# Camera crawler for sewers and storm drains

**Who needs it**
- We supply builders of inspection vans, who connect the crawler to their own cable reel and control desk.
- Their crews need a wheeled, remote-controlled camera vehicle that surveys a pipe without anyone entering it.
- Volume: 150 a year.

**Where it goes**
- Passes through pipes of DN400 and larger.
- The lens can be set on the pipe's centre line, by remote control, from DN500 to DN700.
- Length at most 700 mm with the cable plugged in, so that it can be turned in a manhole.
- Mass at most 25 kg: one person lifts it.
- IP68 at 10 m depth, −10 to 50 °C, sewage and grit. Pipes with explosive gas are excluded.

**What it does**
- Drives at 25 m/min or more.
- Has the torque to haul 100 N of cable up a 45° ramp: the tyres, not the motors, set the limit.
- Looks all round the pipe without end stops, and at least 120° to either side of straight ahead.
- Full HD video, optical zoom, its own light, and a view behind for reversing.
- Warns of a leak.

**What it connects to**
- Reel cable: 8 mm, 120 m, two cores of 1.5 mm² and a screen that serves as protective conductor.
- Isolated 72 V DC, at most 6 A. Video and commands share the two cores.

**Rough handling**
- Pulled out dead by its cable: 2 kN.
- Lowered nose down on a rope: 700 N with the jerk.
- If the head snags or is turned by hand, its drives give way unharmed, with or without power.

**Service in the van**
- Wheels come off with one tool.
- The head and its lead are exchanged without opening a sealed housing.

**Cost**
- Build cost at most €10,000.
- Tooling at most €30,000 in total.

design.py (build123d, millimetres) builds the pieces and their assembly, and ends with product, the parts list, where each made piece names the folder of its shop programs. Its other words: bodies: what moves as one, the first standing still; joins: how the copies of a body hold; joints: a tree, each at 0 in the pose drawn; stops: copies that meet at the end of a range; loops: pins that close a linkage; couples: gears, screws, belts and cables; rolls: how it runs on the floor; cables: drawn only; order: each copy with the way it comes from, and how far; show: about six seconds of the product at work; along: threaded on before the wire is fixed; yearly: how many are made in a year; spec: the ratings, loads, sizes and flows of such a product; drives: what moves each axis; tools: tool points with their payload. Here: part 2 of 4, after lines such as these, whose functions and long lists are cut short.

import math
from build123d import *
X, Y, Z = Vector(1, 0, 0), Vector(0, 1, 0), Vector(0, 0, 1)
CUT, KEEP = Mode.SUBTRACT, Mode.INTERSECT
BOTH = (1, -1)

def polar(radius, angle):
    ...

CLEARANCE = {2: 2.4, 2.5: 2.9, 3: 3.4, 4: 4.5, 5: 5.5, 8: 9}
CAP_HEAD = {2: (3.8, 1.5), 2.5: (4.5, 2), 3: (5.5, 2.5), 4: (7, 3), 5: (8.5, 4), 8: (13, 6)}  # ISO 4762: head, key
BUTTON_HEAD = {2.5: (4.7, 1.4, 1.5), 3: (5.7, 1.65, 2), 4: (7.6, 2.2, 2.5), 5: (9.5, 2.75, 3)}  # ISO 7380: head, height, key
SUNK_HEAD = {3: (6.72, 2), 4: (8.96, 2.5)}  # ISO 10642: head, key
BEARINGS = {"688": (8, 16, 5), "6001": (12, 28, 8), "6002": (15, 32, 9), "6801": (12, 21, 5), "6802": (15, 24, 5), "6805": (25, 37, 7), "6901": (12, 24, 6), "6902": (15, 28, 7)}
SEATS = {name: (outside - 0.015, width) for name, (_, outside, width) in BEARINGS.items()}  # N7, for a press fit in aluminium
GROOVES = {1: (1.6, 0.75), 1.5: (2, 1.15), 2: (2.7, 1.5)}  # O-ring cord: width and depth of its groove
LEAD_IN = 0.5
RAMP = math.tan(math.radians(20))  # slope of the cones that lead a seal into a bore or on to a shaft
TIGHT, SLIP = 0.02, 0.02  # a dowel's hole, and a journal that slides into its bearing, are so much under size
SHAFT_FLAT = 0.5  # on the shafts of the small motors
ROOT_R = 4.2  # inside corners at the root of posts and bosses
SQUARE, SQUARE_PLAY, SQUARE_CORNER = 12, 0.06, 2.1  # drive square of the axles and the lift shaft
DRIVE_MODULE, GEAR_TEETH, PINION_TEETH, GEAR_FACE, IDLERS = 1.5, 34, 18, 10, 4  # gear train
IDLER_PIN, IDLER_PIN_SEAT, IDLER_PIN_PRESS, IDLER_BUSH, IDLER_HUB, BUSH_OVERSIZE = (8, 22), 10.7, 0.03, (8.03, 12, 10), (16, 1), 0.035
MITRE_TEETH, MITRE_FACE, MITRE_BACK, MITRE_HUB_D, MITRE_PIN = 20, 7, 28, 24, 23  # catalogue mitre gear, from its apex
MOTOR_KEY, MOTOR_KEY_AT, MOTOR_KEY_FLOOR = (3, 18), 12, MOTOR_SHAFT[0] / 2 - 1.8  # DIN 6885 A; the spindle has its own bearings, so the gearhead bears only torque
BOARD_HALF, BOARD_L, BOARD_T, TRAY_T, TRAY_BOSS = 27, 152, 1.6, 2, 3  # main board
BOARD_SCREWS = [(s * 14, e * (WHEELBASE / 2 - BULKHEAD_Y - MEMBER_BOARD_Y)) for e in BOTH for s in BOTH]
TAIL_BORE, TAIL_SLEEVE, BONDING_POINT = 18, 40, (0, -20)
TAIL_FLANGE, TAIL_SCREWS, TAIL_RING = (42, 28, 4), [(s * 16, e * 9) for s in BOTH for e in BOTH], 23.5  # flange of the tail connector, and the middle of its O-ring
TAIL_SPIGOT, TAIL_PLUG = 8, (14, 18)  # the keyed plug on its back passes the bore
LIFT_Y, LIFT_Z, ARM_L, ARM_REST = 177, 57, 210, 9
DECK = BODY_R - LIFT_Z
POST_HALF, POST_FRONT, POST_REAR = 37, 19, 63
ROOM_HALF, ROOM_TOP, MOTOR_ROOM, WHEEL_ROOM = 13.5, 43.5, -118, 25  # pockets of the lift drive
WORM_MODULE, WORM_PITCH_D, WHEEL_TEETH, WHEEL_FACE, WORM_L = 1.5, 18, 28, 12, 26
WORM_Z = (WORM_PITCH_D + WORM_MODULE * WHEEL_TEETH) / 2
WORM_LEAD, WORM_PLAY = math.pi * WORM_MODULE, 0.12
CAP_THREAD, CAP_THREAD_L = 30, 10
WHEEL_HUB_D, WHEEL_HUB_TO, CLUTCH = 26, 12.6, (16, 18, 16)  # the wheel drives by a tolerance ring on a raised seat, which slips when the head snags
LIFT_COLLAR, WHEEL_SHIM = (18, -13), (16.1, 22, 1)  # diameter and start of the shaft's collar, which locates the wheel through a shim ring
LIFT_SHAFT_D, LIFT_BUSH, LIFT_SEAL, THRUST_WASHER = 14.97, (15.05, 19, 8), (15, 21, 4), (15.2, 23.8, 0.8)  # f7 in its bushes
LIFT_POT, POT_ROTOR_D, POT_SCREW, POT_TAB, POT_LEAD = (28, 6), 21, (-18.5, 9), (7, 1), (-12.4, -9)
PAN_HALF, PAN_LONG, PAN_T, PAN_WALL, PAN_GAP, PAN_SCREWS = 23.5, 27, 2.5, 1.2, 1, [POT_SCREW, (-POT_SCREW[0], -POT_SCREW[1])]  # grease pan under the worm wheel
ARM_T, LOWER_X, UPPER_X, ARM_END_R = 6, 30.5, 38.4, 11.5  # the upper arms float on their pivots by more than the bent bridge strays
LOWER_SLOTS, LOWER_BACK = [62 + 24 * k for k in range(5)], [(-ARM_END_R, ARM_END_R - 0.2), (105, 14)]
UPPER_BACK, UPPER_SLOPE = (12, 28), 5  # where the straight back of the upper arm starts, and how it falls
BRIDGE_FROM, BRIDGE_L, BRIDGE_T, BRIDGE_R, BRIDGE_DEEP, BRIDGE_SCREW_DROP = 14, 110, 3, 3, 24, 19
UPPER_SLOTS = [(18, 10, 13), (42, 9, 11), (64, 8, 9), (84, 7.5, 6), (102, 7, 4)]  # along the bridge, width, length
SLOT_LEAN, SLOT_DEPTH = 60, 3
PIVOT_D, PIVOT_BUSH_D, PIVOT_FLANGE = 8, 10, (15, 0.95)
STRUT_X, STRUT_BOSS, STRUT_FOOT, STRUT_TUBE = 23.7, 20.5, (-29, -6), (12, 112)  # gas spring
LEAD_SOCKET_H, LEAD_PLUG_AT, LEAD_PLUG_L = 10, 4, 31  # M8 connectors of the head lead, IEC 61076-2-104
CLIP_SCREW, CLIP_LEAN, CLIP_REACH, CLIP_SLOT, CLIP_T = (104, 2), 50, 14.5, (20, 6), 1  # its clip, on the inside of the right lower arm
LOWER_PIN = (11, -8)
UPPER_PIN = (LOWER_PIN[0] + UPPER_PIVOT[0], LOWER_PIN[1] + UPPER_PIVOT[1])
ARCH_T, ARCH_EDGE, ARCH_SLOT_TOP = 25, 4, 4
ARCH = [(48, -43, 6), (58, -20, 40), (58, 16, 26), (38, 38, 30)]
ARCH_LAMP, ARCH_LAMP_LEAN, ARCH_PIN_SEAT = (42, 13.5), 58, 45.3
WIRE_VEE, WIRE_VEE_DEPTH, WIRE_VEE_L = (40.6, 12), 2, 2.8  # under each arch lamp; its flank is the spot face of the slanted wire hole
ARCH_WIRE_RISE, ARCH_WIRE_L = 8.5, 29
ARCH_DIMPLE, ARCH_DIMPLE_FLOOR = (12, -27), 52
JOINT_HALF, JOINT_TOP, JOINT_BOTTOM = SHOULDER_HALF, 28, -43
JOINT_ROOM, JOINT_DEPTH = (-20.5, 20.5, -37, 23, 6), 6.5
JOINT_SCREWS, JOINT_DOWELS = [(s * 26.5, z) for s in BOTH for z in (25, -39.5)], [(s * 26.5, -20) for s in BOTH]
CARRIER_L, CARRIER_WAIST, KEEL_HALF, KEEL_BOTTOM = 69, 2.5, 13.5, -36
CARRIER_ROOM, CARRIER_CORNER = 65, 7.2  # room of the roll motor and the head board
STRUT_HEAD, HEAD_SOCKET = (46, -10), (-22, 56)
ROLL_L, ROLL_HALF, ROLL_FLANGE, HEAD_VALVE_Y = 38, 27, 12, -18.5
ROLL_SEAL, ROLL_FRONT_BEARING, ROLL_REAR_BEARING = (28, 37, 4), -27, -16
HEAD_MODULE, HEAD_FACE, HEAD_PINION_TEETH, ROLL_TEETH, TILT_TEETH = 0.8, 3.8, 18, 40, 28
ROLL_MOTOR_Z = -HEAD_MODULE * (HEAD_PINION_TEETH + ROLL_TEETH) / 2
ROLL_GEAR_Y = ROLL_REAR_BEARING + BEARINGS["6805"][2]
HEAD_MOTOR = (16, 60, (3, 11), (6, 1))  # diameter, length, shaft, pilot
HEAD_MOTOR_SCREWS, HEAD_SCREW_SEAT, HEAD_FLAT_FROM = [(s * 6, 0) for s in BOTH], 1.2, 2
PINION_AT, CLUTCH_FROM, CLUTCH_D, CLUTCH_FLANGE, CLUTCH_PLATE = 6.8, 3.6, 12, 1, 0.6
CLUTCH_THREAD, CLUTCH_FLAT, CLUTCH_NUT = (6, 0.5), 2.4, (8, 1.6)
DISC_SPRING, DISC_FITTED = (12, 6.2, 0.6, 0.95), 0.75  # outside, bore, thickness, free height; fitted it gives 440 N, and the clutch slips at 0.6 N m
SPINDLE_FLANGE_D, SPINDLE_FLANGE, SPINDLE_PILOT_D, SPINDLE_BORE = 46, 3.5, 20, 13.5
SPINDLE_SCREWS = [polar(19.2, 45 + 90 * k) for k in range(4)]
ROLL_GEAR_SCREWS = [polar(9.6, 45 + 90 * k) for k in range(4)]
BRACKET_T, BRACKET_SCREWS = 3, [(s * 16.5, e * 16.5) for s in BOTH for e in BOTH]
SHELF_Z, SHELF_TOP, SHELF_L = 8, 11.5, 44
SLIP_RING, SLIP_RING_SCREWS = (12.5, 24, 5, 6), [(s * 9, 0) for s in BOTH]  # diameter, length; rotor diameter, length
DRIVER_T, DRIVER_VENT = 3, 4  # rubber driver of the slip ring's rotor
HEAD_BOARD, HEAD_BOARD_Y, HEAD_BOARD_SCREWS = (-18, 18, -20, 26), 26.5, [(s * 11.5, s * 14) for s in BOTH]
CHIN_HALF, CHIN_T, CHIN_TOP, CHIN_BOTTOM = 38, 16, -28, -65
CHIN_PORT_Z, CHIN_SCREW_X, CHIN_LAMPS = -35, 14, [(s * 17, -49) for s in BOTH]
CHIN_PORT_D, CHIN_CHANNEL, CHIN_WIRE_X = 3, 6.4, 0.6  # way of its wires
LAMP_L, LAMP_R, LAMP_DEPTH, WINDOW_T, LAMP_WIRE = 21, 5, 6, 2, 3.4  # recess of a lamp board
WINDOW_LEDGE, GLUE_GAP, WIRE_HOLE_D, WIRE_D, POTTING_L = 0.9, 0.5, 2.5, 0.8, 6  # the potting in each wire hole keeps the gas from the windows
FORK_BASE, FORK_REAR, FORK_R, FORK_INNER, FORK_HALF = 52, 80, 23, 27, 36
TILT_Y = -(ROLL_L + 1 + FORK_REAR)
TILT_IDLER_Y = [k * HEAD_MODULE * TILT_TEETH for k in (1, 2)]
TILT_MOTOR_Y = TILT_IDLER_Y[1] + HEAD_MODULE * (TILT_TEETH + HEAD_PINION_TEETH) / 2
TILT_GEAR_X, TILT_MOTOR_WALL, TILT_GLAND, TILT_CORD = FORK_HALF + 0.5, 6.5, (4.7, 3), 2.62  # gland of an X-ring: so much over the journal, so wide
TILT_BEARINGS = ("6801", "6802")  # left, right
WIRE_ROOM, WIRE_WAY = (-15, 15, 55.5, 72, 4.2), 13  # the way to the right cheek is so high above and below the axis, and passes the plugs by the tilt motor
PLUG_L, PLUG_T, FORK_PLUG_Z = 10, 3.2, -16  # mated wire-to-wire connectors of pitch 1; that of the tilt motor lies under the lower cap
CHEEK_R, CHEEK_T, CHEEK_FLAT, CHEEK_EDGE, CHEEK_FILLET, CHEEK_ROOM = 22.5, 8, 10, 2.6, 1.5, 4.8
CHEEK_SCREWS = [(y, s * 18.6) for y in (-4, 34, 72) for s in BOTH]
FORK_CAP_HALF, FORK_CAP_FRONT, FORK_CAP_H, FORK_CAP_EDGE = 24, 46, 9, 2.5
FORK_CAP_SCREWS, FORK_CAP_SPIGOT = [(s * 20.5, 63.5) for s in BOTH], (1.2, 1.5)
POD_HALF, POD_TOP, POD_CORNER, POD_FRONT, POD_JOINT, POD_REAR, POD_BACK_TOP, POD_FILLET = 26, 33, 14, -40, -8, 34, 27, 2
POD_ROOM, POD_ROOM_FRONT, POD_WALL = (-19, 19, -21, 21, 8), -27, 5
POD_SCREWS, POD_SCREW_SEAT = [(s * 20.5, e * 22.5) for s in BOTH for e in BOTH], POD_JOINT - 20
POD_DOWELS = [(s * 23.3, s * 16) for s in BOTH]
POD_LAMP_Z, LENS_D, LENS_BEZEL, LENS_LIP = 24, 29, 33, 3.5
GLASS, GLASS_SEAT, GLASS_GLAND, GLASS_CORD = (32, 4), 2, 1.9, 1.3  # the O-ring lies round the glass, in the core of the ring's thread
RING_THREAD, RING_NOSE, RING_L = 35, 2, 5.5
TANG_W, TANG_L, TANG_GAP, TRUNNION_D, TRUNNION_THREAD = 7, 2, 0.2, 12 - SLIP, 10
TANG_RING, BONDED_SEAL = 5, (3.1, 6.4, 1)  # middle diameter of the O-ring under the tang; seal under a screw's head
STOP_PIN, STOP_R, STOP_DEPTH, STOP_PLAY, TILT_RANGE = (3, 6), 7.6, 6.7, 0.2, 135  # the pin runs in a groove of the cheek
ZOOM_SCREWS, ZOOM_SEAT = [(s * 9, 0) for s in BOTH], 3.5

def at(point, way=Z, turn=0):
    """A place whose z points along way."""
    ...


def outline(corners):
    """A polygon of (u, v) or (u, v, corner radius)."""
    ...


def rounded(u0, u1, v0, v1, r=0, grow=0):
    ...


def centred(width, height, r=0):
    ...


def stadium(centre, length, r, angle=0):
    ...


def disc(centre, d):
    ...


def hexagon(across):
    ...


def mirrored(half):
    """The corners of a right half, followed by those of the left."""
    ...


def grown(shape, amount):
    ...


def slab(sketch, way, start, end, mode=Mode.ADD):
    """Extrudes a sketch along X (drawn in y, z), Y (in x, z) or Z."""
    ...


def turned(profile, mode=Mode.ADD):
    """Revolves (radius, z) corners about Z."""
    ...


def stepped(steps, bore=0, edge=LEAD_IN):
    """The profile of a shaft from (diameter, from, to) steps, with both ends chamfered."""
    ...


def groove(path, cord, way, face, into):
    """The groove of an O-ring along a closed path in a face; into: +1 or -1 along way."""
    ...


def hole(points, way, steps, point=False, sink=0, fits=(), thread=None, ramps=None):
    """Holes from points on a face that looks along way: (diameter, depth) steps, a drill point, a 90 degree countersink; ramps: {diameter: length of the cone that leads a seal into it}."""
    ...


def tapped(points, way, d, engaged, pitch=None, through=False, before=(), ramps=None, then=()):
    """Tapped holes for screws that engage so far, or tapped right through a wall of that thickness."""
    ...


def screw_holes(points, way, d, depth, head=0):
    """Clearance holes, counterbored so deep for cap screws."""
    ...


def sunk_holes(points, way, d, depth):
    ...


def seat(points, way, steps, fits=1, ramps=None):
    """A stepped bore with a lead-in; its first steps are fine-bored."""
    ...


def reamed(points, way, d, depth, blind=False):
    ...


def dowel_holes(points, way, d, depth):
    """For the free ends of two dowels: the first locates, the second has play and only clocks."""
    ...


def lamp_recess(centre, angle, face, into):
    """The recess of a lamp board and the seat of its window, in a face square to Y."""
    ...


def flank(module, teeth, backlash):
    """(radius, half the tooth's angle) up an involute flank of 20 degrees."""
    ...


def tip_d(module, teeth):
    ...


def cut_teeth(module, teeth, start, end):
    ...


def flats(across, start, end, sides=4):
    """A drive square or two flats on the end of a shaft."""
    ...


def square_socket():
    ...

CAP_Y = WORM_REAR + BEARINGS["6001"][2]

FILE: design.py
CAP_L = POST_REAR - CAP_Y
CAP_GROOVE = (6, 8.65, 24.7)  # from, to, diameter: the O-ring 24 x 2 passes the core of the housing's thread
CAP_RECESS, CAP_PINS = (22, 5), [(s * 9, 0) for s in BOTH]  # the recess clears the worm's end screw


def bearing_cap_profile():
    nose, thread = BEARINGS["6001"][1] / 2 - 0.05, CAP_THREAD / 2
    room, deep = CAP_RECESS[0] / 2, CAP_RECESS[1]
    return [(room, 0), (nose - LEAD_IN, 0), (nose, LEAD_IN), (nose, CAP_L - CAP_THREAD_L), (thread, CAP_L - CAP_THREAD_L + thread - nose), (thread, CAP_L - 0.8), (thread - 0.8, CAP_L), (0, CAP_L), (0, deep), (room, deep)]


def make_bearing_cap():
    start, end, d = CAP_GROOVE
    with BuildPart() as part:
        turned(bearing_cap_profile())
        turned([(d / 2, start), (CAP_THREAD, start), (CAP_THREAD, end), (d / 2, end)], CUT)
        hole([(*p, CAP_L) for p in CAP_PINS], Z, [(3, 4)], point=True)  # for a pin spanner
    return part.part


LIFT_SHAFT_HALF = LOWER_X + ARM_T - 0.2
RING_SEAT = (CLUTCH[0], -WHEEL_FACE / 2 - WHEEL_SHIM[2], WHEEL_HUB_TO - 1.4)  # diameter, from, to


def lift_shaft_profile():
    """It is pressed in from the right: the left journal passes the tolerance ring untouched, and a cone leads the ring on to its seat."""
    return stepped([(LIFT_SHAFT_D, -LIFT_SHAFT_HALF, LIFT_COLLAR[1]), (*LIFT_COLLAR, RING_SEAT[1]), RING_SEAT, (LIFT_SHAFT_D, WHEEL_HUB_TO, LIFT_SHAFT_HALF)])


def make_lift_shaft():
    with BuildPart() as part:
        turned(lift_shaft_profile())
        for s in BOTH:
            flats(SQUARE, *sorted((s * LOWER_X, s * LIFT_SHAFT_HALF)))
            tapped([(0, 0, s * LIFT_SHAFT_HALF)], Z * s, 5, 8.6)
    return part.part


WHEEL_TOP = WORM_MODULE * (WHEEL_TEETH + 3) / 2


def make_grease_pan():
    """It shuts the worm wheel's pocket from below and keeps the grease at the mesh; its right screw also holds the potentiometer's tab."""
    half, r, (x, y), (wide, thick) = WHEEL_FACE / 2 + PAN_GAP, WHEEL_TOP + PAN_GAP, POT_LEAD, POT_TAB
    with BuildPart() as part:
        slab(centred(2 * PAN_HALF, 2 * PAN_LONG, 5), Z, DECK - PAN_T, DECK)
        slab(disc((0, 0), 2 * (r + PAN_WALL)) & rounded(-PAN_LONG, PAN_LONG, 2 * DECK, DECK), X, -half - PAN_WALL, half + PAN_WALL)
        slab(disc((0, 0), 2 * r), X, -half, half, CUT)
        slab(rounded(-PAN_HALF, thick + 0.3 - ROOM_HALF, POT_SCREW[1] - wide / 2 - 0.3, POT_SCREW[1] + wide / 2 + 0.3), Z, DECK - thick, DECK, CUT)
        slab(rounded(0.3 - ROOM_HALF, x + 2.5, y - 2.5, y + 2.5), Z, DECK, DECK + 2.5)  # a rim round the slot of the potentiometer's lead
        slab(stadium((x - PAN_HALF / 2, y), PAN_HALF, 1), Z, DECK - PAN_T, DECK + 2.5, CUT)
        screw_holes([(*p, DECK - PAN_T) for p in PAN_SCREWS], -Z, 3, PAN_T)
    return part.part


def make_lower_arm():
    r = ARM_END_R
    with BuildPart() as part:
        slab(outline([(-r, -r - 1.2, 11), (70, -4, 250), (140, -4, 200), (ARM_L + r, -r - 1.2, 11), (ARM_L + r, r - 0.2, 11), (*LOWER_BACK[1], 1500), (*LOWER_BACK[0], 11)]), Z, 0, ARM_T)
        slab(square_socket(), Z, 0, ARM_T, CUT)
        for u in LOWER_SLOTS:
            slab(stadium((u, 4.5), 4, 2.5, 180 - SLOT_LEAN), Z, 0, ARM_T, CUT)
        reamed([(ARM_L, 0, ARM_T)], Z, PIVOT_BUSH_D, ARM_T)
        stud = Vector(LOWER_PIN[0] - STRUT_HEAD[0], STRUT_HEAD[1] - LOWER_PIN[1]).rotate(Axis.Z, -ARM_REST)
        hole([stud + Vector(ARM_L, 0, ARM_T)], Z, [(8.5, ARM_T)])  # the gas spring's stud goes in through it
        tapped([(*CLIP_SCREW, ARM_T)], Z, 3, ARM_T, through=True)  # clip of the head lead
    return part.part


BRIDGE_ON_ARM = Pos(*UPPER_BACK) * Rot(0, 0, -UPPER_SLOPE) * Pos(BRIDGE_FROM, 0)


def make_upper_arm(side):
    """side: 1 for the left arm, -1 for the right; the slots are sunk in the outer face."""
    nose = ARM_L + 10
    top = UPPER_BACK[1] - (nose - UPPER_BACK[0]) * math.tan(math.radians(UPPER_SLOPE))
    with BuildPart() as part:
        slab(outline([(*UPPER_BACK, 5), (-12, 6, 10), (-10, -22, 6), (15, -22, 20), (70, -10, 150), (150, -7.5, 200), (nose, -10, 9), (nose, top, 9)]), Z, -ARM_T, 0)
        for along, width, length in UPPER_SLOTS:
            du, dv = polar(length / 2, 180 - SLOT_LEAN)
            slab(BRIDGE_ON_ARM * stadium((along + du, dv - BRIDGE_SCREW_DROP), length, width / 2, 180 - SLOT_LEAN), Z, -ARM_T, SLOT_DEPTH - ARM_T, CUT)
        if side < 0:
            mirror(part.part, Plane.XY, mode=Mode.REPLACE)
        way = Z * -side
        screw_holes([(BRIDGE_ON_ARM * Pos(along, -BRIDGE_SCREW_DROP)).position + way * (ARM_T - SLOT_DEPTH) for along, _, _ in UPPER_SLOTS], way, 3, ARM_T - SLOT_DEPTH)
        reamed([Vector(u, 0) + way * ARM_T for u in (0, ARM_L)], way, PIVOT_BUSH_D, ARM_T)
    return part.part


def make_left_upper_arm():
    return make_upper_arm(1)


def make_right_upper_arm():
    return make_upper_arm(-1)


def make_bridge():
    inner = UPPER_X - BRIDGE_T
    with BuildPart() as part:
        slab(outline(mirrored([(inner, -BRIDGE_T, BRIDGE_R), (inner, -BRIDGE_DEEP), (UPPER_X, -BRIDGE_DEEP), (UPPER_X, 0, BRIDGE_R + BRIDGE_T)])[::-1]), X, 0, BRIDGE_L)
        for s in BOTH:
            tapped([(along, s * UPPER_X, -BRIDGE_SCREW_DROP) for along, _, _ in UPPER_SLOTS], Y * s, 3, BRIDGE_T, through=True)
    return part.part


# ================================================================ carrier and roll axis
ARCH_LAMPS = [((s * ARCH_LAMP[0], ARCH_LAMP[1]), s * (180 - ARCH_LAMP_LEAN)) for s in BOTH]


def wire_vee_place(s):
    """On the floor of an arch lamp's recess; the vee runs along y."""
    return at((s * WIRE_VEE[0], LAMP_DEPTH, WIRE_VEE[1]), -Y, -s * ARCH_WIRE_RISE)


def wire_vee():
    """A groove of 90 degrees with round ends, under z = 0."""
    deep, half = WIRE_VEE_DEPTH, WIRE_VEE_L / 2
    with BuildPart() as part:
        slab(outline([(-deep, 0), (0, -deep), (deep, 0)]), Y, -half, half)
        for e in BOTH:
            revolve(Pos(0, e * half, 0) * (Plane.XZ * outline([(0, 0), (0, -deep), (e * deep, 0)])), Axis((0, e * half, 0), Z), 180)
    return part.part


def arch_wire(s):
    """Where the wire hole of an arch lamp starts, square on the vee's inner flank, and the way it runs to the board room."""
    place = wire_vee_place(s)
    mouth = (place * Pos(-s * WIRE_VEE_DEPTH / 2, 0, -WIRE_VEE_DEPTH / 2)).position
    return mouth, (mouth - place.position).normalized()


def make_carrier():
    leg = LOWER_X + ARM_T + 0.5
    with BuildPart() as part:
        slab(outline(mirrored(ARCH)), Y, 0, ARCH_T)
        fillet([e for e in part.edges() if e.bounding_box().size.Y < 0.01], ARCH_EDGE)
        slab(rounded(-leg, leg, JOINT_BOTTOM - 1, ARCH_SLOT_TOP), Y, 0, ARCH_T, CUT)
        slab(rounded(-JOINT_HALF, JOINT_HALF, JOINT_BOTTOM, JOINT_TOP, 2), Y, 0, ARCH_T)
        for s in BOTH:
            slab(disc((s * (leg + JOINT_HALF) / 2, ARCH_SLOT_TOP), leg - JOINT_HALF), Y, 0, ARCH_T, CUT)
        slab(outline(mirrored([(KEEL_HALF, KEEL_BOTTOM, 5), (KEEL_HALF, CARRIER_WAIST), (JOINT_HALF, CARRIER_WAIST), (JOINT_HALF, JOINT_TOP, 2)])), Y, ARCH_T, CARRIER_L)
        slab(disc(UPPER_PIN, 14), X, -POST_HALF, POST_HALF)
        for z, start, end in ((CARRIER_WAIST, -JOINT_HALF, JOINT_HALF), (STRUT_HEAD[1] - 6, 0, STRUT_BOSS)):
            slab(outline([(ARCH_T - 1, z - 5), (ARCH_T, z - 5), (ARCH_T, z, ROOT_R), (CARRIER_L, z), (CARRIER_L, CARRIER_WAIST + 1), (ARCH_T - 1, CARRIER_WAIST + 1)]), X, start, end)
        slab(rounded(*JOINT_ROOM), Y, 0, JOINT_DEPTH, CUT)
        slab(rounded(-12.5, 12.5, -6, 10, 4.2), Y, 0, JOINT_DEPTH + 2, CUT)  # screws of the slip ring
        r = CARRIER_CORNER
        slab(outline(mirrored([(9.5, -32.5, r), (9.5, SHELF_Z - 0.5, 1), (JOINT_ROOM[1], SHELF_Z - 0.5, r), (JOINT_ROOM[1], JOINT_ROOM[3], r)])), Y, 0, CARRIER_ROOM, CUT)
        for x, z in JOINT_SCREWS[::2]:
            slab(stadium((x, z + 5), 10, ROOT_R, 90), Y, ARCH_T, CARRIER_L, CUT)  # way of the upper screws and their driver
        screw_holes([(x, ARCH_T, z) for x, z in JOINT_SCREWS], Y, 3, ARCH_T)
        dowel_holes([(x, 0, z) for x, z in JOINT_DOWELS], -Y, 3, 4.5)
        for s, (centre, angle) in zip(BOTH, ARCH_LAMPS):
            lamp_recess(centre, angle, 0, 1)
            slab(stadium(ARCH_DIMPLE, 5, 2.5, 180 - SLOT_LEAN), X, *sorted((s * ARCH_DIMPLE_FLOOR, s * ARCH[1][0])), CUT)
            add(wire_vee_place(s) * wire_vee(), mode=CUT)
            mouth, way = arch_wire(s)
            hole([mouth], -way, [(WIRE_HOLE_D, ARCH_WIRE_L)], point=True)
            hole([(s * ARCH[1][0], *LOWER_PIN)], X * s, [(13.5, ARCH[1][0] - ARCH_PIN_SEAT), (PIVOT_D + 0.1, ARCH[1][0] - leg)])
            tapped([(s * JOINT_HALF, *LOWER_PIN)], X * s, 6, 11)
            tapped([(s * POST_HALF, *UPPER_PIN)], X * s, 6, 8)
        tapped([(STRUT_BOSS, *STRUT_HEAD)], X, 4, 6)
        tapped([(*HEAD_SOCKET, CARRIER_WAIST)], -Z, 8, 5, pitch=1, then=[(6.5, 16)])
    return part.part


def make_roll_housing():
    seat_d, width = SEATS["6805"]
    with BuildPart() as part:
        slab(centred(2 * ROLL_HALF, 2 * ROLL_HALF, 5), Y, -ROLL_L, 0)
        slab(rounded(-JOINT_HALF, JOINT_HALF, JOINT_BOTTOM, JOINT_TOP, 2), Y, -ROLL_FLANGE, 0)
        hole([(0, -ROLL_L, 0)], -Y, [(SPINDLE_FLANGE_D + 1, 3), (seat_d, ROLL_L + ROLL_FRONT_BEARING + width), (33, ROLL_L)], fits=[seat_d], ramps={seat_d: 1})
        seat([(0, 0, 0)], Y, [(seat_d, -ROLL_REAR_BEARING)])
        slab(rounded(-9.3, 9.3, JOINT_ROOM[2], 0, 6), Y, ROLL_GEAR_Y, 0, CUT)  # pinion
        groove(rounded(*JOINT_ROOM, 2), 1.5, Y, 0, -1)
        tapped([(x, 0, z) for x, z in JOINT_SCREWS], Y, 3, 5)
        reamed([(x, 0, z) for x, z in JOINT_DOWELS], Y, 3 - TIGHT, 4.5, blind=True)
        tapped([(x, 0, z) for x, z in BRACKET_SCREWS], Y, 2.5, 5)
        screw_holes([(s * CHIN_SCREW_X, 0, CHIN_PORT_Z + 1.5) for s in BOTH], Y, 3, ROLL_FLANGE, head=5)
        hole([(0, ROLL_GEAR_Y, CHIN_PORT_Z + 0.5)], Y, [(CHIN_PORT_D, ROLL_FLANGE + ROLL_GEAR_Y)])
        tapped([(ROLL_HALF, HEAD_VALVE_Y, 0)], X, 6, 4, pitch=0.75, then=[(2, ROLL_HALF - 15)])
    return part.part


SPINDLE_FRONT = TILT_Y + FORK_REAR
SPINDLE_END = ROLL_GEAR_Y + 0.1
SLIP_RING_END = BRACKET_T - SLIP_RING[1]


def spindle_profile():
    flange, land = SPINDLE_FRONT + SPINDLE_FLANGE, ROLL_FRONT_BEARING - LEAD_IN
    outside = stepped([(SPINDLE_PILOT_D - 0.04, SPINDLE_FRONT - 2, SPINDLE_FRONT), (SPINDLE_FLANGE_D, SPINDLE_FRONT, flange), (ROLL_SEAL[0], flange, land), (BEARINGS["6805"][0] - SLIP, ROLL_FRONT_BEARING, SPINDLE_END)], SPINDLE_BORE)
    return [*outside[:7], (ROLL_SEAL[0] / 2 - LEAD_IN, ROLL_FRONT_BEARING), *outside[7:]]


def make_roll_spindle():
    with BuildPart() as part:
        turned(spindle_profile())
        sunk_holes([(*p, SPINDLE_FRONT + SPINDLE_FLANGE) for p in SPINDLE_SCREWS], Z, 3, SPINDLE_FLANGE)
        tapped([(*p, SPINDLE_END) for p in ROLL_GEAR_SCREWS], Z, 2.5, 5.2)
        journal = BEARINGS["6805"][0] / 2
        hole([(journal, 0, HEAD_VALVE_Y + 0.5)], X, [(2.5, journal - SPINDLE_BORE / 2 + 0.5)])  # the gas goes from the valve into the bore, and on to fork, pod and carrier
    return part.part


def rotor_driver_outline():
    """Its notches pass the gas."""
    return disc((0, 0), SPINDLE_BORE + 0.3) - [disc(polar(SPINDLE_BORE / 2, 45 + 90 * k), DRIVER_VENT) for k in range(4)]


def make_rotor_driver():
    with BuildPart() as part:
        slab(rotor_driver_outline(), Z, 0, DRIVER_T)
        hole([(0, 0, DRIVER_T)], Z, [(SLIP_RING[2] - 0.3, DRIVER_T)])
    return part.part


def roll_gear_profile():
    return stepped([(28, 0, 1), (tip_d(HEAD_MODULE, ROLL_TEETH), 1, 1 + HEAD_FACE)], SPINDLE_BORE, 0.3)


def make_roll_gear():
    with BuildPart() as part:
        turned(roll_gear_profile())
        cut_teeth(HEAD_MODULE, ROLL_TEETH, 1, 1 + HEAD_FACE)
        hole([(*p, 1 + HEAD_FACE) for p in ROLL_GEAR_SCREWS], Z, [(2.6, 1 + HEAD_FACE)])  # close holes, which centre the gear
    return part.part


def head_gear_profile(teeth, bore):
    return stepped([(tip_d(HEAD_MODULE, teeth), 0, HEAD_FACE)], bore, 0.3)


PINION_BORE, TILT_IDLER_BORE, CLUTCH_BORE = CLUTCH_THREAD[0] + 0.03, 4.1, HEAD_MOTOR[2][0] + 0.04
CLUTCH_END, PLATE_AT = PINION_AT + HEAD_FACE + CLUTCH_FLANGE, PINION_AT - CLUTCH_PLATE
PLATE_BORE, PLATE_FLAT = CLUTCH_THREAD[0] + 0.15, CLUTCH_FLAT + 0.08


def make_head_gear(teeth, bore):
    with BuildPart() as part:
        turned(head_gear_profile(teeth, bore))
        cut_teeth(HEAD_MODULE, teeth, 0, HEAD_FACE)
    return part.part


def make_head_pinion():
    return make_head_gear(HEAD_PINION_TEETH, PINION_BORE)


def d_shape(d, flat):
    return disc((0, 0), d) & rounded(-d, flat, -d, d)


def clutch_hub_profile():
    return stepped([(CLUTCH_THREAD[0] - SLIP, CLUTCH_FROM, PINION_AT + HEAD_FACE), (CLUTCH_D, PINION_AT + HEAD_FACE, CLUTCH_END)], edge=0.2)


def make_clutch_hub():
    """The motor's flat drives it; the flat on its thread drives the plate."""
    with BuildPart() as part:
        turned(clutch_hub_profile())
        slab(rounded(CLUTCH_FLAT, CLUTCH_D, -CLUTCH_D, CLUTCH_D), Z, CLUTCH_FROM, PINION_AT + 0.2, CUT)
        slab(d_shape(CLUTCH_BORE, CLUTCH_BORE / 2 - SHAFT_FLAT), Z, CLUTCH_FROM, CLUTCH_END, CUT)
    return part.part


def clutch_plate_outline():
    return disc((0, 0), CLUTCH_D + 0.2) - d_shape(PLATE_BORE, PLATE_FLAT)


def make_clutch_plate():
    with BuildPart() as part:
        slab(clutch_plate_outline(), Z, 0, CLUTCH_PLATE)
    return part.part


def make_tilt_idler():
    return make_head_gear(TILT_TEETH, TILT_IDLER_BORE)


def make_roll_bracket():
    with BuildPart() as part:
        slab(outline(mirrored([(10, -32, 4), (20, -21, 4), (20, 22, 6)])), Y, 0, BRACKET_T)
        slab(disc((0, 0), SEATS["6805"][0] - 0.04) - disc((0, ROLL_MOTOR_Z), CLUTCH_D), Y, -1, 0)
        slab(rounded(-15, 15, SHELF_Z, SHELF_TOP - 1), Y, 0, SHELF_L)
        for x, y in HEAD_BOARD_SCREWS:
            slab(disc((x, HEAD_BOARD_Y + y), 6), Z, SHELF_Z, SHELF_TOP)
        tapped([(x, HEAD_BOARD_Y + y, SHELF_TOP) for x, y in HEAD_BOARD_SCREWS], Z, 2.5, SHELF_TOP - SHELF_Z, through=True)
        hole([(0, -1, 0)], -Y, [(SLIP_RING[0] + 0.1, BRACKET_T + 1)])
        tapped([(x, -1, z) for x, z in SLIP_RING_SCREWS], -Y, 2.5, BRACKET_T + 1, through=True)
        reamed([(0, 0, ROLL_MOTOR_Z)], -Y, HEAD_MOTOR[3][0], BRACKET_T)
        screw_holes([(x, 0, ROLL_MOTOR_Z + z) for x, z in HEAD_MOTOR_SCREWS], -Y, 2, BRACKET_T, head=BRACKET_T - HEAD_SCREW_SEAT)
        screw_holes([(x, 0, z) for x, z in BRACKET_SCREWS], -Y, 2.5, BRACKET_T)
    return part.part


def chin_outline(grow=0):
    return rounded(-CHIN_HALF, CHIN_HALF, CHIN_BOTTOM, CHIN_TOP, 7, grow)


def chin_seal_path():
    return stadium((0, CHIN_PORT_Z + 1), 2 * CHIN_SCREW_X, 4.2)


def chin_room():
    """One pocket for both lamp boards, and the channel of their wires."""
    x, z = CHIN_LAMPS[0]
    return stadium((0, z), 2 * x + LAMP_L, LAMP_R) + stadium((0, (z + CHIN_PORT_Z - 0.5) / 2), CHIN_PORT_Z - 0.5 - z, CHIN_CHANNEL / 2, 90)


def chin_bed_outline():
    return chin_outline(-3.4)


def make_chin_lamp():
    """Its window is bedded all over on the floor, and spans only the lamps' pocket."""
    with BuildPart() as part:
        slab(chin_outline(), Y, -CHIN_T, 0)
        slab(chin_outline(-2), Y, -CHIN_T, WINDOW_T - CHIN_T, CUT)
        slab(chin_bed_outline(), Y, -CHIN_T, WINDOW_T + GLUE_GAP - CHIN_T, CUT)
        slab(chin_room(), Y, -CHIN_T, LAMP_DEPTH - CHIN_T, CUT)
        groove(chin_seal_path(), 1, Y, 0, -1)
        tapped([(s * CHIN_SCREW_X, 0, CHIN_PORT_Z + 1.5) for s in BOTH], Y, 3, 5)
        hole([(0, 0, CHIN_PORT_Z + 0.5)], Y, [(CHIN_PORT_D, CHIN_T - LAMP_DEPTH)])
    return part.part


def chin_window_outline():
    return chin_outline(-2 - GLUE_GAP)


def lamp_window_outline():
    return stadium((0, 0), LAMP_L, LAMP_R + WINDOW_LEDGE)


def make_chin_window():
    with BuildPart() as part:
        slab(chin_window_outline(), Z, 0, WINDOW_T)
    return part.part


def make_lamp_window():
    with BuildPart() as part:
        slab(lamp_window_outline(), Z, 0, WINDOW_T)
    return part.part


# ================================================================ fork and pod
def cheek_room(grow=0):
    """The room of the tilt gears on the left, and of the pod's connectors on the right."""
    end = WIRE_ROOM[3] + 0.5
    shape = outline([(-WIRE_WAY, -WIRE_WAY, WIRE_WAY), (end, -WIRE_WAY, 5.2), (end, WIRE_WAY, 5.2), (-WIRE_WAY, WIRE_WAY, WIRE_WAY)])
    return grown(shape, grow) if grow else shape


def fork_side(r, rear):
    return outline([(-r, -r, r), (rear, -r, 2), (rear, r, 2), (-r, r, r)])


def make_fork():
    with BuildPart() as part:
        slab(fork_side(FORK_R, FORK_REAR), X, -FORK_HALF, FORK_HALF)
        slab(rounded(-FORK_INNER, FORK_INNER, -2 * FORK_R, FORK_BASE, 5.5), Z, -FORK_R, FORK_R, CUT)
        slab(rounded(*WIRE_ROOM), Z, -FORK_R, FORK_R, CUT)
        slab(rounded(*WIRE_ROOM[2:4], -WIRE_WAY, WIRE_WAY, 5.2), X, -FORK_HALF, 0, CUT)
        for s, name in zip(BOTH, TILT_BEARINGS):
            journal, (seat_d, width) = BEARINGS[name][0], SEATS[name]
            gland = journal + TILT_GLAND[0]
            seat([(s * FORK_HALF, 0, 0)], X * s, [(seat_d, width), (gland, width + TILT_GLAND[1]), (journal + 0.5, FORK_HALF - FORK_INNER)], fits=2, ramps={gland: 0.6})
            tapped([(s * FORK_HALF, y, z) for y, z in CHEEK_SCREWS], X * s, 2, 3.7)
            tapped([(x, y, s * FORK_R) for x, y in FORK_CAP_SCREWS], Z * s, 2, 4)
        reamed([(FORK_HALF, y, 0) for y in TILT_IDLER_Y], X, 4 - TIGHT, 6, blind=True)
        hole([(-FORK_HALF, TILT_MOTOR_Y, 0)], -X, [(HEAD_MOTOR[0] + 0.5, 2 * FORK_HALF - TILT_MOTOR_WALL)])
        floor = FORK_HALF - TILT_MOTOR_WALL + BRACKET_T
        slab(disc((TILT_MOTOR_Y, 0), HEAD_MOTOR[0] + 1), X, floor, FORK_HALF, CUT)  # room of the clutch
        reamed([(floor, TILT_MOTOR_Y, 0)], X, HEAD_MOTOR[3][0], BRACKET_T)
        screw_holes([(floor, TILT_MOTOR_Y + v, u) for u, v in HEAD_MOTOR_SCREWS], X, 2, BRACKET_T, head=BRACKET_T - HEAD_SCREW_SEAT)
        seat([(0, FORK_REAR, 0)], Y, [(SPINDLE_PILOT_D, FORK_REAR - WIRE_ROOM[3] + 1)])  # the slip ring's plugs pass the tilt motor above and below
        groove(disc((0, 0), 25), 1.5, Y, FORK_REAR, -1)
        tapped([(x, FORK_REAR, z) for x, z in SPINDLE_SCREWS], Y, 3, 4.5)
    return part.part


def stop_groove():
    """Its ends meet the stop pin at both ends of the tilt."""
    end = TILT_RANGE - math.degrees(STOP_PLAY / STOP_R)
    with BuildSketch() as sketch:
        SlotArc(Edge.make_circle(STOP_R, start_angle=180 - end, end_angle=180 + end), STOP_PIN[0] + 2 * STOP_PLAY)
    return sketch.sketch

def make_cheek():
    with BuildPart() as part:
        slab(fork_side(CHEEK_R, FORK_REAR - 1), Z, 0, CHEEK_T)
        fillet(part.edges().group_by(Axis.Z)[-1], CHEEK_FILLET)
        slab(outline(mirrored([(CHEEK_R + 1, -1), (CHEEK_R + 1, CHEEK_EDGE), (CHEEK_FLAT, CHEEK_T + 0.01, 6)])), X, -FORK_R, FORK_REAR, KEEP)
        slab(cheek_room(), Z, 0, CHEEK_ROOM, CUT)
        slab(stop_groove(), Z, 0, STOP_DEPTH, CUT)
        groove(cheek_room(1.7), 1, Z, 0, 1)
        slab(disc((TILT_MOTOR_Y, 0), CLUTCH_D + 2), Z, 0, CLUTCH_END - TILT_MOTOR_WALL + 0.5, CUT)
        hole([(y, 0, CHEEK_ROOM) for y in TILT_IDLER_Y], -Z, [(4.1, 1.7)])  # the idler pins locate the cheek and its stop
        screw_holes([(*p, CHEEK_T) for p in CHEEK_SCREWS], Z, 2, CHEEK_T, head=CHEEK_T - 2.3)
    return part.part


def make_fork_cap():
    with BuildPart() as part:
        slab(rounded(-FORK_CAP_HALF, FORK_CAP_HALF, FORK_CAP_FRONT, FORK_REAR - 1, 3), Z, 0, FORK_CAP_H)
        with BuildSketch() as crown:
            with BuildLine():
                ThreePointArc((-FORK_CAP_HALF - 1, FORK_CAP_EDGE), (0, FORK_CAP_H), (FORK_CAP_HALF + 1, FORK_CAP_EDGE))
                Polyline((FORK_CAP_HALF + 1, FORK_CAP_EDGE), (FORK_CAP_HALF + 1, 0), (-FORK_CAP_HALF - 1, 0), (-FORK_CAP_HALF - 1, FORK_CAP_EDGE))
            make_face()
        slab(crown.sketch, Y, FORK_CAP_FRONT, FORK_REAR, KEEP)
        slab(outline([(FORK_CAP_FRONT - 1, -1), (FORK_REAR, -1), (FORK_REAR, FORK_CAP_H + 0.5), (FORK_CAP_FRONT + 6, FORK_CAP_H + 0.5, 8), (FORK_CAP_FRONT - 1, FORK_CAP_EDGE - 0.5)]), X, -FORK_HALF, FORK_HALF, KEEP)
        wall, high = FORK_CAP_SPIGOT
        slab(rounded(*WIRE_ROOM, -0.05), Z, -high, 0)
        slab(rounded(*WIRE_ROOM, -wall), Z, -high, 3.5, CUT)
        groove(rounded(*WIRE_ROOM, 1.7), 1, Z, 0, 1)
        screw_holes([(*p, FORK_CAP_H) for p in FORK_CAP_SCREWS], Z, 2, FORK_CAP_H, head=FORK_CAP_H - 2)
    return part.part


TRUNNION_END = TILT_GEAR_X + HEAD_FACE
TRUNNION_COLLAR, TRUNNION_RECESS, HOLLOW_D, HOLLOW_BORE = FORK_HALF + 0.05, 6, 15 - SLIP, 7
TRUNNION_LAND = POD_HALF + 1.5  # a cone leads the X-ring on to each journal, which starts here


def nose(journal):
    return round(journal - 2 * RAMP * (TRUNNION_LAND - POD_HALF), 1)


def tilt_trunnion_profile():
    outside = stepped([(nose(TRUNNION_D), POD_HALF - TANG_L + TANG_GAP, POD_HALF), (TRUNNION_D, TRUNNION_LAND, TRUNNION_COLLAR), (14.5, TRUNNION_COLLAR, TILT_GEAR_X), (tip_d(HEAD_MODULE, TILT_TEETH), TILT_GEAR_X, TRUNNION_END)], edge=0.3)
    return [*outside[:-2], (TRUNNION_RECESS / 2, TRUNNION_END), (TRUNNION_RECESS / 2, FORK_HALF), (CLEARANCE[3] / 2, FORK_HALF), (CLEARANCE[3] / 2, outside[0][1])]


def make_tilt_trunnion():
    with BuildPart() as part:
        turned(tilt_trunnion_profile())
        cut_teeth(HEAD_MODULE, TILT_TEETH, TILT_GEAR_X, TRUNNION_END)
        flats(TANG_W - 0.04, POD_HALF - TANG_L, POD_HALF, sides=2)
        reamed([(-STOP_R, 0, TRUNNION_END)], Z, STOP_PIN[0] - TIGHT, TRUNNION_END - TRUNNION_COLLAR)
    return part.part


HOLLOW_END, HOLLOW_SPIGOT = TRUNNION_COLLAR + 2, 1
HOLLOW_RELIEF = (POD_HALF - HOLLOW_SPIGOT - GROOVES[1][0], POD_HALF - HOLLOW_SPIGOT, 8.6)  # the thread's relief holds an O-ring, beyond the pod's lead-in: from, to, diameter


def hollow_trunnion_profile():
    return stepped([(TRUNNION_THREAD, POD_ROOM[1] + 0.1, POD_HALF), (nose(HOLLOW_D), POD_HALF, POD_HALF), (HOLLOW_D, TRUNNION_LAND, TRUNNION_COLLAR), (17.5, TRUNNION_COLLAR, HOLLOW_END)], HOLLOW_BORE)


def make_hollow_trunnion():
    start, end, d = HOLLOW_RELIEF
    with BuildPart() as part:
        turned(hollow_trunnion_profile())
        turned([(d / 2, start), (TRUNNION_D, start), (TRUNNION_D, end), (d / 2, end)], CUT)
        flats(16, TRUNNION_COLLAR, HOLLOW_END, sides=2)
    return part.part


POD_LAMPS = [((0, POD_LAMP_Z), 180), ((0, -POD_LAMP_Z), 0)]
GLASS_Y = POD_FRONT + LENS_LIP


def make_pod_shell():
    with BuildPart() as part:
        slab(centred(2 * POD_HALF, 2 * POD_TOP, POD_CORNER), Y, POD_FRONT, POD_JOINT)
        fillet(part.edges().group_by(Axis.Y)[0], POD_FILLET)
        slab(rounded(*POD_ROOM), Y, POD_ROOM_FRONT, POD_JOINT, CUT)
        depth = POD_ROOM_FRONT - GLASS_Y
        gland = depth - GLASS_SEAT
        steps = [(RING_THREAD, RING_L - RING_NOSE + 0.4), (RING_THREAD - 1, gland), (GLASS[0] + 0.1, depth), (LENS_D, depth + LENS_LIP)]
        hole([(0, POD_ROOM_FRONT, 0)], Y, steps, thread=(RING_THREAD, 1, False))
        hole([(0, POD_FRONT, 0)], -Y, [(LENS_D, LENS_LIP)], sink=LENS_BEZEL)
        groove(rounded(*POD_ROOM, 2), 1, Y, POD_JOINT, -1)
        screw_holes([(x, POD_FRONT, z) for x, z in POD_SCREWS], -Y, 2.5, POD_JOINT - POD_FRONT, head=POD_SCREW_SEAT - POD_FRONT)
        dowel_holes([(x, POD_JOINT, z) for x, z in POD_DOWELS], Y, 2, 3)
        for (x, z), angle in POD_LAMPS:
            lamp_recess((x, z), angle, POD_FRONT, 1)
            hole([(x, POD_FRONT + LAMP_DEPTH, z - math.copysign(LAMP_WIRE, z))], -Y, [(WIRE_HOLE_D, 10)], point=True)
    return part.part


def make_pod_housing():
    gland = HOLLOW_RELIEF[2] + 2 * GROOVES[1][1]
    with BuildPart() as part:
        slab(centred(2 * POD_HALF, 2 * POD_BACK_TOP, 7), Y, POD_JOINT, POD_REAR)
        slab(rounded(*POD_ROOM), Y, POD_JOINT, POD_REAR - POD_WALL, CUT)
        slab(centred(TANG_W, 16, 2.1), X, POD_HALF - TANG_L, POD_HALF, CUT)
        tapped([(POD_HALF - TANG_L, 0, 0)], X, 3, POD_HALF - TANG_L - POD_ROOM[1], through=True, before=[(TANG_RING + 1.2, GROOVES[1][1] - TANG_GAP)])
        tapped([(-POD_HALF, 0, 0)], -X, TRUNNION_THREAD, POD_HALF - POD_ROOM[1], pitch=1, through=True, before=[(gland, POD_HALF - HOLLOW_RELIEF[0])], ramps={gland: HOLLOW_SPIGOT})
        tapped([(x, POD_JOINT, z) for x, z in POD_SCREWS], -Y, 2.5, 5)
        reamed([(x, POD_JOINT, z) for x, z in POD_DOWELS], -Y, 2, 3.5, blind=True)
        hole([(x, POD_REAR, z) for x, z in ZOOM_SCREWS], Y, [(BONDED_SEAL[1] + 0.6, ZOOM_SEAT), (CLEARANCE[2.5], POD_WALL)])
    return part.part


RING_BORE, RING_PINS = 27, [(s * 15.2, 0) for s in BOTH]


def window_ring_profile():
    return stepped([(RING_THREAD - 1.3, 0, RING_NOSE - 0.65), (RING_THREAD, RING_NOSE, RING_L)], RING_BORE, 0.4)


def make_window_ring():
    with BuildPart() as part:
        turned(window_ring_profile())
        hole([(*p, RING_L) for p in RING_PINS], Z, [(1.5, 2)], point=True)  # for a pin spanner
    return part.part


# ================================================================ boards
# the middle of each socket on its board
MAIN_SOCKETS = {"supply": (0, 71.8), "left motor": (20.5, 37.5), "right motor": (-20.5, -37.5), "left encoder": (22, 56), "right encoder": (-22, -56), "lift motor": (-1, -70),
                "lift angle": (-22, 27), "rear lamps": (-22, 44.8), "rear camera": (-22, 57.6), "head": (-21.5, 7), "modem": (21.5, -43), "video": (21.5, -57.5)}
HEAD_SOCKETS = {"lead": (-10.8, 22.7), "roll motor": (14.3, 4), "slip ring": (7.8, -16.3), "lamps": (-4.8, -13.5)}


def make_main_board():
    with BuildPart() as part:
        slab(centred(2 * BOARD_HALF, BOARD_L, 2), Z, 0, BOARD_T)
        hole([(*p, BOARD_T) for p in BOARD_SCREWS], Z, [(3.2, BOARD_T)])
    return part.part


def make_head_board():
    with BuildPart() as part:
        slab(rounded(*HEAD_BOARD, 2), Z, 0, BOARD_T)
        hole([(*p, BOARD_T) for p in HEAD_BOARD_SCREWS], Z, [(2.7, BOARD_T)])
    return part.part


def lamp_board_outline():
    return stadium((0, 0), LAMP_L, LAMP_R - 0.3) - rounded(-1.6, 1.6, LAMP_WIRE - 1.6, 2 * LAMP_R, 1)


def make_lamp_board():
    with BuildPart() as part:
        slab(lamp_board_outline(), Z, 0, BOARD_T)
    return part.part


# ================================================================ bought parts
def socket(key, top, depth):
    slab(hexagon(key), Z, top - depth, top, CUT)


def shank(d, length):
    return [(0, -length), (0.38 * d, -length), (d / 2, 0.12 * d - length)]


def make_cap_screw(d, length):
    head, key = CAP_HEAD[d]
    with BuildPart() as part:
        turned([*shank(d, length), (d / 2, 0), (head / 2, 0), (head / 2, 0.9 * d), (0.45 * head, d), (0, d)])
        socket(key, d, 0.55 * d)
    return part.part


def make_button_screw(d, length):
    head, high, key = BUTTON_HEAD[d]
    with BuildPart() as part:
        turned([*shank(d, length), (d / 2, 0), (head / 2, 0), (head / 2, 0.15 * high), (0.4 * head, 0.65 * high), (0.62 * key, high), (0, high)])
        socket(key, high, 0.6 * high)
    return part.part


def make_sunk_screw(d, length):
    head, key = SUNK_HEAD[d]
    with BuildPart() as part:
        turned([*shank(d, length), (d / 2, (d - head) / 2), (head / 2, 0), (0, 0)])
        socket(key, 0, 0.44 * d)
    return part.part


def make_set_screw(d, length):
    with BuildPart() as part:
        turned([*shank(d, length), (d / 2, 0), (0, 0)])
        socket(d / 2, 0, 0.39 * d)
    return part.part


def make_shoulder_screw(d, length, thread, engaged, head, high):
    """The shoulder's end lies on z = 0."""
    with BuildPart() as part:
        turned([*shank(thread, engaged), (thread / 2, 0), (d / 2, 0), (d / 2, length), (head / 2, length), (head / 2, length + high - 0.4), (head / 2 - 0.4, length + high), (0, length + high)])
        socket(d / 2, length + high, 2.2)
    return part.part


def make_ring(bore, outside, length, edge=0):
    with BuildPart() as part:
        turned([(bore / 2, 0), *stepped([(outside, 0, length)], edge=edge)[:4], (bore / 2, length)] if edge else [(bore / 2, 0), (outside / 2, 0), (outside / 2, length), (bore / 2, length)])
    return part.part


def make_bush(bore, outside, length):
    return make_ring(bore, outside + BUSH_OVERSIZE, length)


def make_dowel(d, length):
    return make_ring(0, d, length, d / 10)


def make_bearing(name):
    """The inner and the outer ring."""
    bore, outside, width = BEARINGS[name]
    race = bore + 0.32 * (outside - bore)
    with BuildPart() as inner:
        turned(stepped([(race, 0, width)], bore, 0.3))
    return inner.part, make_ring(race + 0.5, outside, width, 0.3)


def make_lip_seal(shaft, outside, width):
    """Its back lies on z = width; its rubber coat is 0.2 over size, as DIN 3760 has it."""
    a, b, wall = shaft / 2, outside / 2 + 0.1, (outside - shaft) / 8
    with BuildPart() as part:
        turned([(b - wall, 0), (b, 0), (b, width), (a, width), (a + 0.4, 0.6 * width), (a - 0.1, 0.3 * width), (a + 1.4 * wall, 0.15 * width), (a + 1.6 * wall, width - wall), (b - wall, width - wall)])
    return part.part


def make_o_ring(path, cord):
    wire = path.face().outer_wire()
    with BuildPart() as part:
        sweep(Plane(origin=wire @ 0, z_dir=wire % 0) * disc((0, 0), cord), wire)
    return part.part


def make_x_ring(middle, cord):
    with BuildPart() as part:
        with BuildSketch(Plane.XZ):
            with Locations((middle / 2, 0)):
                Rectangle(0.72 * cord, 0.72 * cord)
                with GridLocations(0.6 * cord, 0.6 * cord, 2, 2):
                    Circle(0.2 * cord)
        revolve(axis=Axis.Z)
    return part.part


def make_flanged_bush():
    flange, high = PIVOT_FLANGE
    bore, outside = PIVOT_D / 2 + 0.03, (PIVOT_BUSH_D + BUSH_OVERSIZE) / 2
    with BuildPart() as part:
        turned([(bore, -high), (flange / 2, -high), (flange / 2, 0), (outside, 0), (outside, ARM_T), (bore, ARM_T)])
    return part.part


def make_key(width, length):
    with BuildPart() as part:
        slab(stadium((0, 0), length - width, width / 2, 90), X, 0, width)
    return part.part


def make_disc_spring():
    """At its free height; its rim lies on z = 0."""
    outside, bore, thick, high = DISC_SPRING
    with BuildPart() as part:
        turned([(outside / 2, 0), (outside / 2, -thick), (bore / 2, -high), (bore / 2, thick - high)])
    return part.part


def make_clutch_nut():
    across, high = CLUTCH_NUT
    with BuildPart() as part:
        slab(hexagon(across) - disc((0, 0), CLUTCH_THREAD[0]), Z, 0, high)
    return part.part


def make_potting(d, length, wires):
    with BuildPart() as part:
        slab(disc((0, 0), d - 0.03) - [disc((x, 0), WIRE_D + 0.04) for x in wires], Z, 0, length)
    return part.part


def make_chin_bed():
    with BuildPart() as part:
        slab(chin_bed_outline() - grown(chin_room(), 0.3), Z, 0, GLUE_GAP)
    return part.part


def make_lead_clip():
    """Its foot lies on z = 0; the lead runs along x. The slot keeps the lead beside the arm, and lets it slide and lean."""
    wide, high = CLIP_SLOT
    middle = (CLIP_REACH, CLIP_T + high / 2)
    with BuildPart() as part:
        slab(stadium(middle, wide - high, high / 2 + CLIP_T) + rounded(-4, CLIP_REACH, 0, CLIP_T) - stadium(middle, wide - high, high / 2), X, -3.5, 3.5)
        slab(disc((0, 0), CLEARANCE[3]), Z, 0, CLIP_T, CUT)
    return part.part


def make_mitre_gear(bore, pin):
    """The apex of its pitch cone lies at the origin."""
    pitch = DRIVE_MODULE * MITRE_TEETH / 2
    cone, virtual = pitch * math.sqrt(2), MITRE_TEETH * math.sqrt(2)
    small = 1 - MITRE_FACE / cone
    side = [polar(r, a) for r, a in flank(DRIVE_MODULE, virtual, 0.2)]
    side = [(side[0][0] - 0.5, side[0][1]), *side]
    heel = [Vector(u / math.sqrt(2), s * v, 2 * pitch - u / math.sqrt(2)) for s in BOTH for u, v in side[::s]]
    tooth = Solid.make_loft([Wire.make_polygon([p * f for p in heel]) for f in (small, 1)], ruled=True)
    root = pitch - 1.25 * DRIVE_MODULE / math.sqrt(2)
    toe = (root * small, (2 * pitch - root) * small)
    with BuildPart() as part:
        turned([(bore / 2, toe[1] + 1), (toe[0] - 1, toe[1] + 1), toe, (root, 2 * pitch - root), (root, 2 * pitch - root + 1.5), (MITRE_HUB_D / 2, 2 * pitch - root + 1.5), (MITRE_HUB_D / 2, MITRE_BACK), (bore / 2, MITRE_BACK)])
        add([Rot(0, 0, 360 * k / MITRE_TEETH) * tooth for k in range(MITRE_TEETH)])
        slab(disc((0, MITRE_PIN), pin), Y, -MITRE_HUB_D, MITRE_HUB_D, CUT)
    return part.part


def wheel_gap(z):
    """The gap that the worm generates in its wheel, so far off the middle plane."""
    pitch, wheel, slope = WORM_PITCH_D / 2, WORM_MODULE * WHEEL_TEETH / 2, math.tan(math.radians(20))
    rise, deepest = WORM_LEAD / math.tau, math.sqrt((pitch + 1.25 * WORM_MODULE) ** 2 - z**2)

    def cut_by(h, s, on_flank=True):
        """Where a point of the worm's thread cuts the wheel; h: from the worm's axis toward the wheel."""
        r = math.hypot(h, z)
        along = s * (WORM_LEAD / 4 + WORM_PLAY / 2 - (r - pitch) * slope) + rise * math.atan2(z, h)
        touch = on_flank * (pitch - h) / (-s * slope * h / r - rise * z / r**2)
        return Vector(WORM_Z - h, touch).rotate(Axis.Z, math.degrees((along - touch) / wheel))

    one, other = ([cut_by(h, s) for h in (deepest - 0.4, deepest - 1.8, deepest - 3.4)] for s in BOTH)
    with BuildSketch(Plane.XY.offset(z)) as sketch:
        with BuildLine():
            ThreePointArc(*one)
            Line(one[2], other[2])
            ThreePointArc(*other[::-1])
            Polyline(other[0], cut_by(deepest, -1, False), cut_by(deepest, 1, False), one[0])
        make_face()
    return sketch.sketch


def make_worm_wheel():
    """Its throat wraps the worm, so that they touch along a line."""
    half, throat, top = WHEEL_FACE / 2, WORM_PITCH_D / 2 - WORM_MODULE, WHEEL_TOP
    bore, (_, ring, long) = CLUTCH[0] / 2 + 0.025, CLUTCH
    with BuildPart() as gap:
        loft([wheel_gap(k * (half + 0.1) / 2) for k in range(-2, 3)])
    with BuildPart() as part:
        turned([(ring / 2, -half), (top, -half), (top, half), (WHEEL_HUB_D / 2, half), (WHEEL_HUB_D / 2, WHEEL_HUB_TO), (bore, WHEEL_HUB_TO), (bore, long - half), (ring / 2, long - half)])
        revolve(Plane.XZ * disc((WORM_Z, 0), 2 * throat), Axis.Z, mode=CUT)
        add([Rot(0, 0, (k + 0.5) * 360 / WHEEL_TEETH) * gap.part for k in range(WHEEL_TEETH)], mode=CUT)
    return part.part


def make_potentiometer():
    """Its back lies on the wall of the wheel's pocket; its tab is screwed to the housing's underside."""
    (d, long), (x, y), (wide, thick) = LIFT_POT, POT_SCREW, POT_TAB
    with BuildPart() as part:
        slab(disc((0, 0), d), X, -ROOM_HALF, long - ROOM_HALF)
        slab(outline([(thick - ROOM_HALF, 0), (-ROOM_HALF, 0), (-ROOM_HALF, DECK), (x - wide / 2, DECK), (x - wide / 2, DECK - thick), (thick - ROOM_HALF, DECK - thick, thick)]), Y, y - wide / 2, y + wide / 2)
        slab(disc((0, 0), POT_ROTOR_D + 0.1), X, -ROOM_HALF, long - ROOM_HALF, CUT)
        slab(disc(POT_SCREW, CLEARANCE[3]), Z, DECK - thick, DECK, CUT)
    return part.part


def make_gearmotor(d, length, shaft, pilot, screws, thread):
    """Gearhead, motor and encoder behind the mounting face at z = 0; the gearhead keeps its shaft by a collar."""
    bore = shaft[0] / 2 + 0.05
    with BuildPart() as part:
        turned([(bore, pilot[1]), (pilot[0] / 2 - 0.01, pilot[1]), (pilot[0] / 2 - 0.01, 0), (d / 2, 0), (d / 2, -0.4 * length), (d / 2 - 0.4, -0.4 * length), (d / 2 - 0.4, -0.88 * length),
                (d / 2 - 1, -0.88 * length), (d / 2 - 1, -length), (0, -length), (0, -6.1), (bore + 1, -6.1), (bore + 1, -3.9), (bore, -3.9)])
        for place in screws:
            slab(disc(place, thread), Z, -5.5, 0, CUT)
    return part.part


def make_motor_output(shaft, flat_from=None):
    """With a flat, or else with a keyway."""
    (d, length), (wide, long) = shaft, MOTOR_KEY
    with BuildPart() as part:
        turned(stepped([(d + 2, -6, -4), (d, -4, length)], edge=0.3))
        if flat_from:
            slab(rounded(d / 2 - SHAFT_FLAT, d, -d, d), Z, flat_from, length, CUT)
        else:
            slab(stadium((0, MOTOR_KEY_AT), long - wide, wide / 2, 90), X, MOTOR_KEY_FLOOR, d, CUT)
    return part.part


def make_module(size, screws, corner=2):
    """A potted module with through holes."""
    with BuildPart() as part:
        slab(centred(size[0], size[1], corner), Z, 0, size[2])
        for place in screws:
            slab(disc(place, CLEARANCE[3]), Z, 0, size[2], CUT)
    return part.part


def make_fitting(thread, engaged, key, high, barrel, length, bore=0, deep=None):
    """A screw-in fitting: thread below z = 0, hexagon and barrel above."""
    step = [(thread / 2, 0), (barrel / 2, 0)] * (barrel != thread)
    with BuildPart() as part:
        turned([(0, -engaged), (thread / 2 - 0.4, -engaged), (thread / 2, 0.4 - engaged), *step, (barrel / 2, length - 1), (barrel / 2 - 1, length), (0, length)])
        slab(hexagon(key), Z, 0, high)
        if bore:
            slab(disc((0, 0), bore), Z, length - deep if deep else -engaged, length, CUT)
    return part.part


def make_connector(ways):
    """A mated wire-to-wire pair on z = 0; its wires run along x."""
    return make_module((PLUG_L, ways + 2, PLUG_T), [], 0.5)


def make_tail_connector():
    """Its flange lies on z = 0; the inner plug goes into the spigot's end."""
    wide, high, thick = TAIL_FLANGE
    with BuildPart() as part:
        turned(stepped([(TAIL_BORE - 0.2, -TAIL_SPIGOT, 0), (22, 0, 19)], edge=1))
        slab(centred(wide, high, 4) - [disc(p, CLEARANCE[4]) for p in TAIL_SCREWS], Z, 0, thick)
        groove(disc((0, 0), TAIL_RING), 1.5, Z, 0, 1)
        slab(disc((0, 0), 15), Z, 10, 19, CUT)
        slab(disc((0, 0), TAIL_PLUG[0] + 0.05), Z, -TAIL_SPIGOT, -2, CUT)
    return part.part


def make_tether_plug():
    with BuildPart() as part:
        turned([(11, 0), (14, 0), (14, 18), (12, 20), (12, 38), (8, 42), (5.5, 75), (4, 75), (4, 30), (0, 30), (0, 12), (11, 12)])
    return part.part


def make_lead_plug():
    with BuildPart() as part:
        turned([(4, 0), (4.8, 0), (4.8, 9), (4.5, 10), (4.5, 22), (3.3, LEAD_PLUG_L), (2.5, LEAD_PLUG_L), (2.5, 20), (0, 20), (0, LEAD_SOCKET_H - LEAD_PLUG_AT), (4, LEAD_SOCKET_H - LEAD_PLUG_AT)])
    return part.part


def make_lug():
    with BuildPart() as part:
        slab(disc((0, 0), 8) + rounded(-9, 0, -1.5, 1.5) - disc((0, 0), 4.3), Z, 0, 0.8)
        slab(disc((0, 1.8), 3.5), X, -14, -8)
    return part.part


def make_eye_bolt():
    with BuildPart() as part:
        turned([*shank(8, 13), (4, 0), (10, 0), (10, 3), (6, 6), (0, 6)])
        add(Pos(0, 0, 18) * Rot(0, 90, 0) * Solid.make_torus(14, 4))
    return part.part


def make_buffer():
    with BuildPart() as part:
        turned([(0, 0), (8, 0), (6.7, -8), (0, -8)])
    return part.part


def make_strut_end(rod):
    """The tube or the rod of the gas spring, from its eye along x."""
    d, length = STRUT_TUBE
    with BuildPart() as part:
        slab(disc((0, 0), 9), Z, -3, 3)
        if rod:
            slab(disc((0, 0), 4), X, 3, STRUT_L - 18)
        else:
            slab(disc((0, 0), 5), X, 3, 13)
            slab(disc((0, 0), d), X, 13, length)
            slab(disc((0, 0), 4.06), X, 15, length, CUT)
        slab(disc((0, 0), 5.06), Z, -3, 3, CUT)
    return part.part
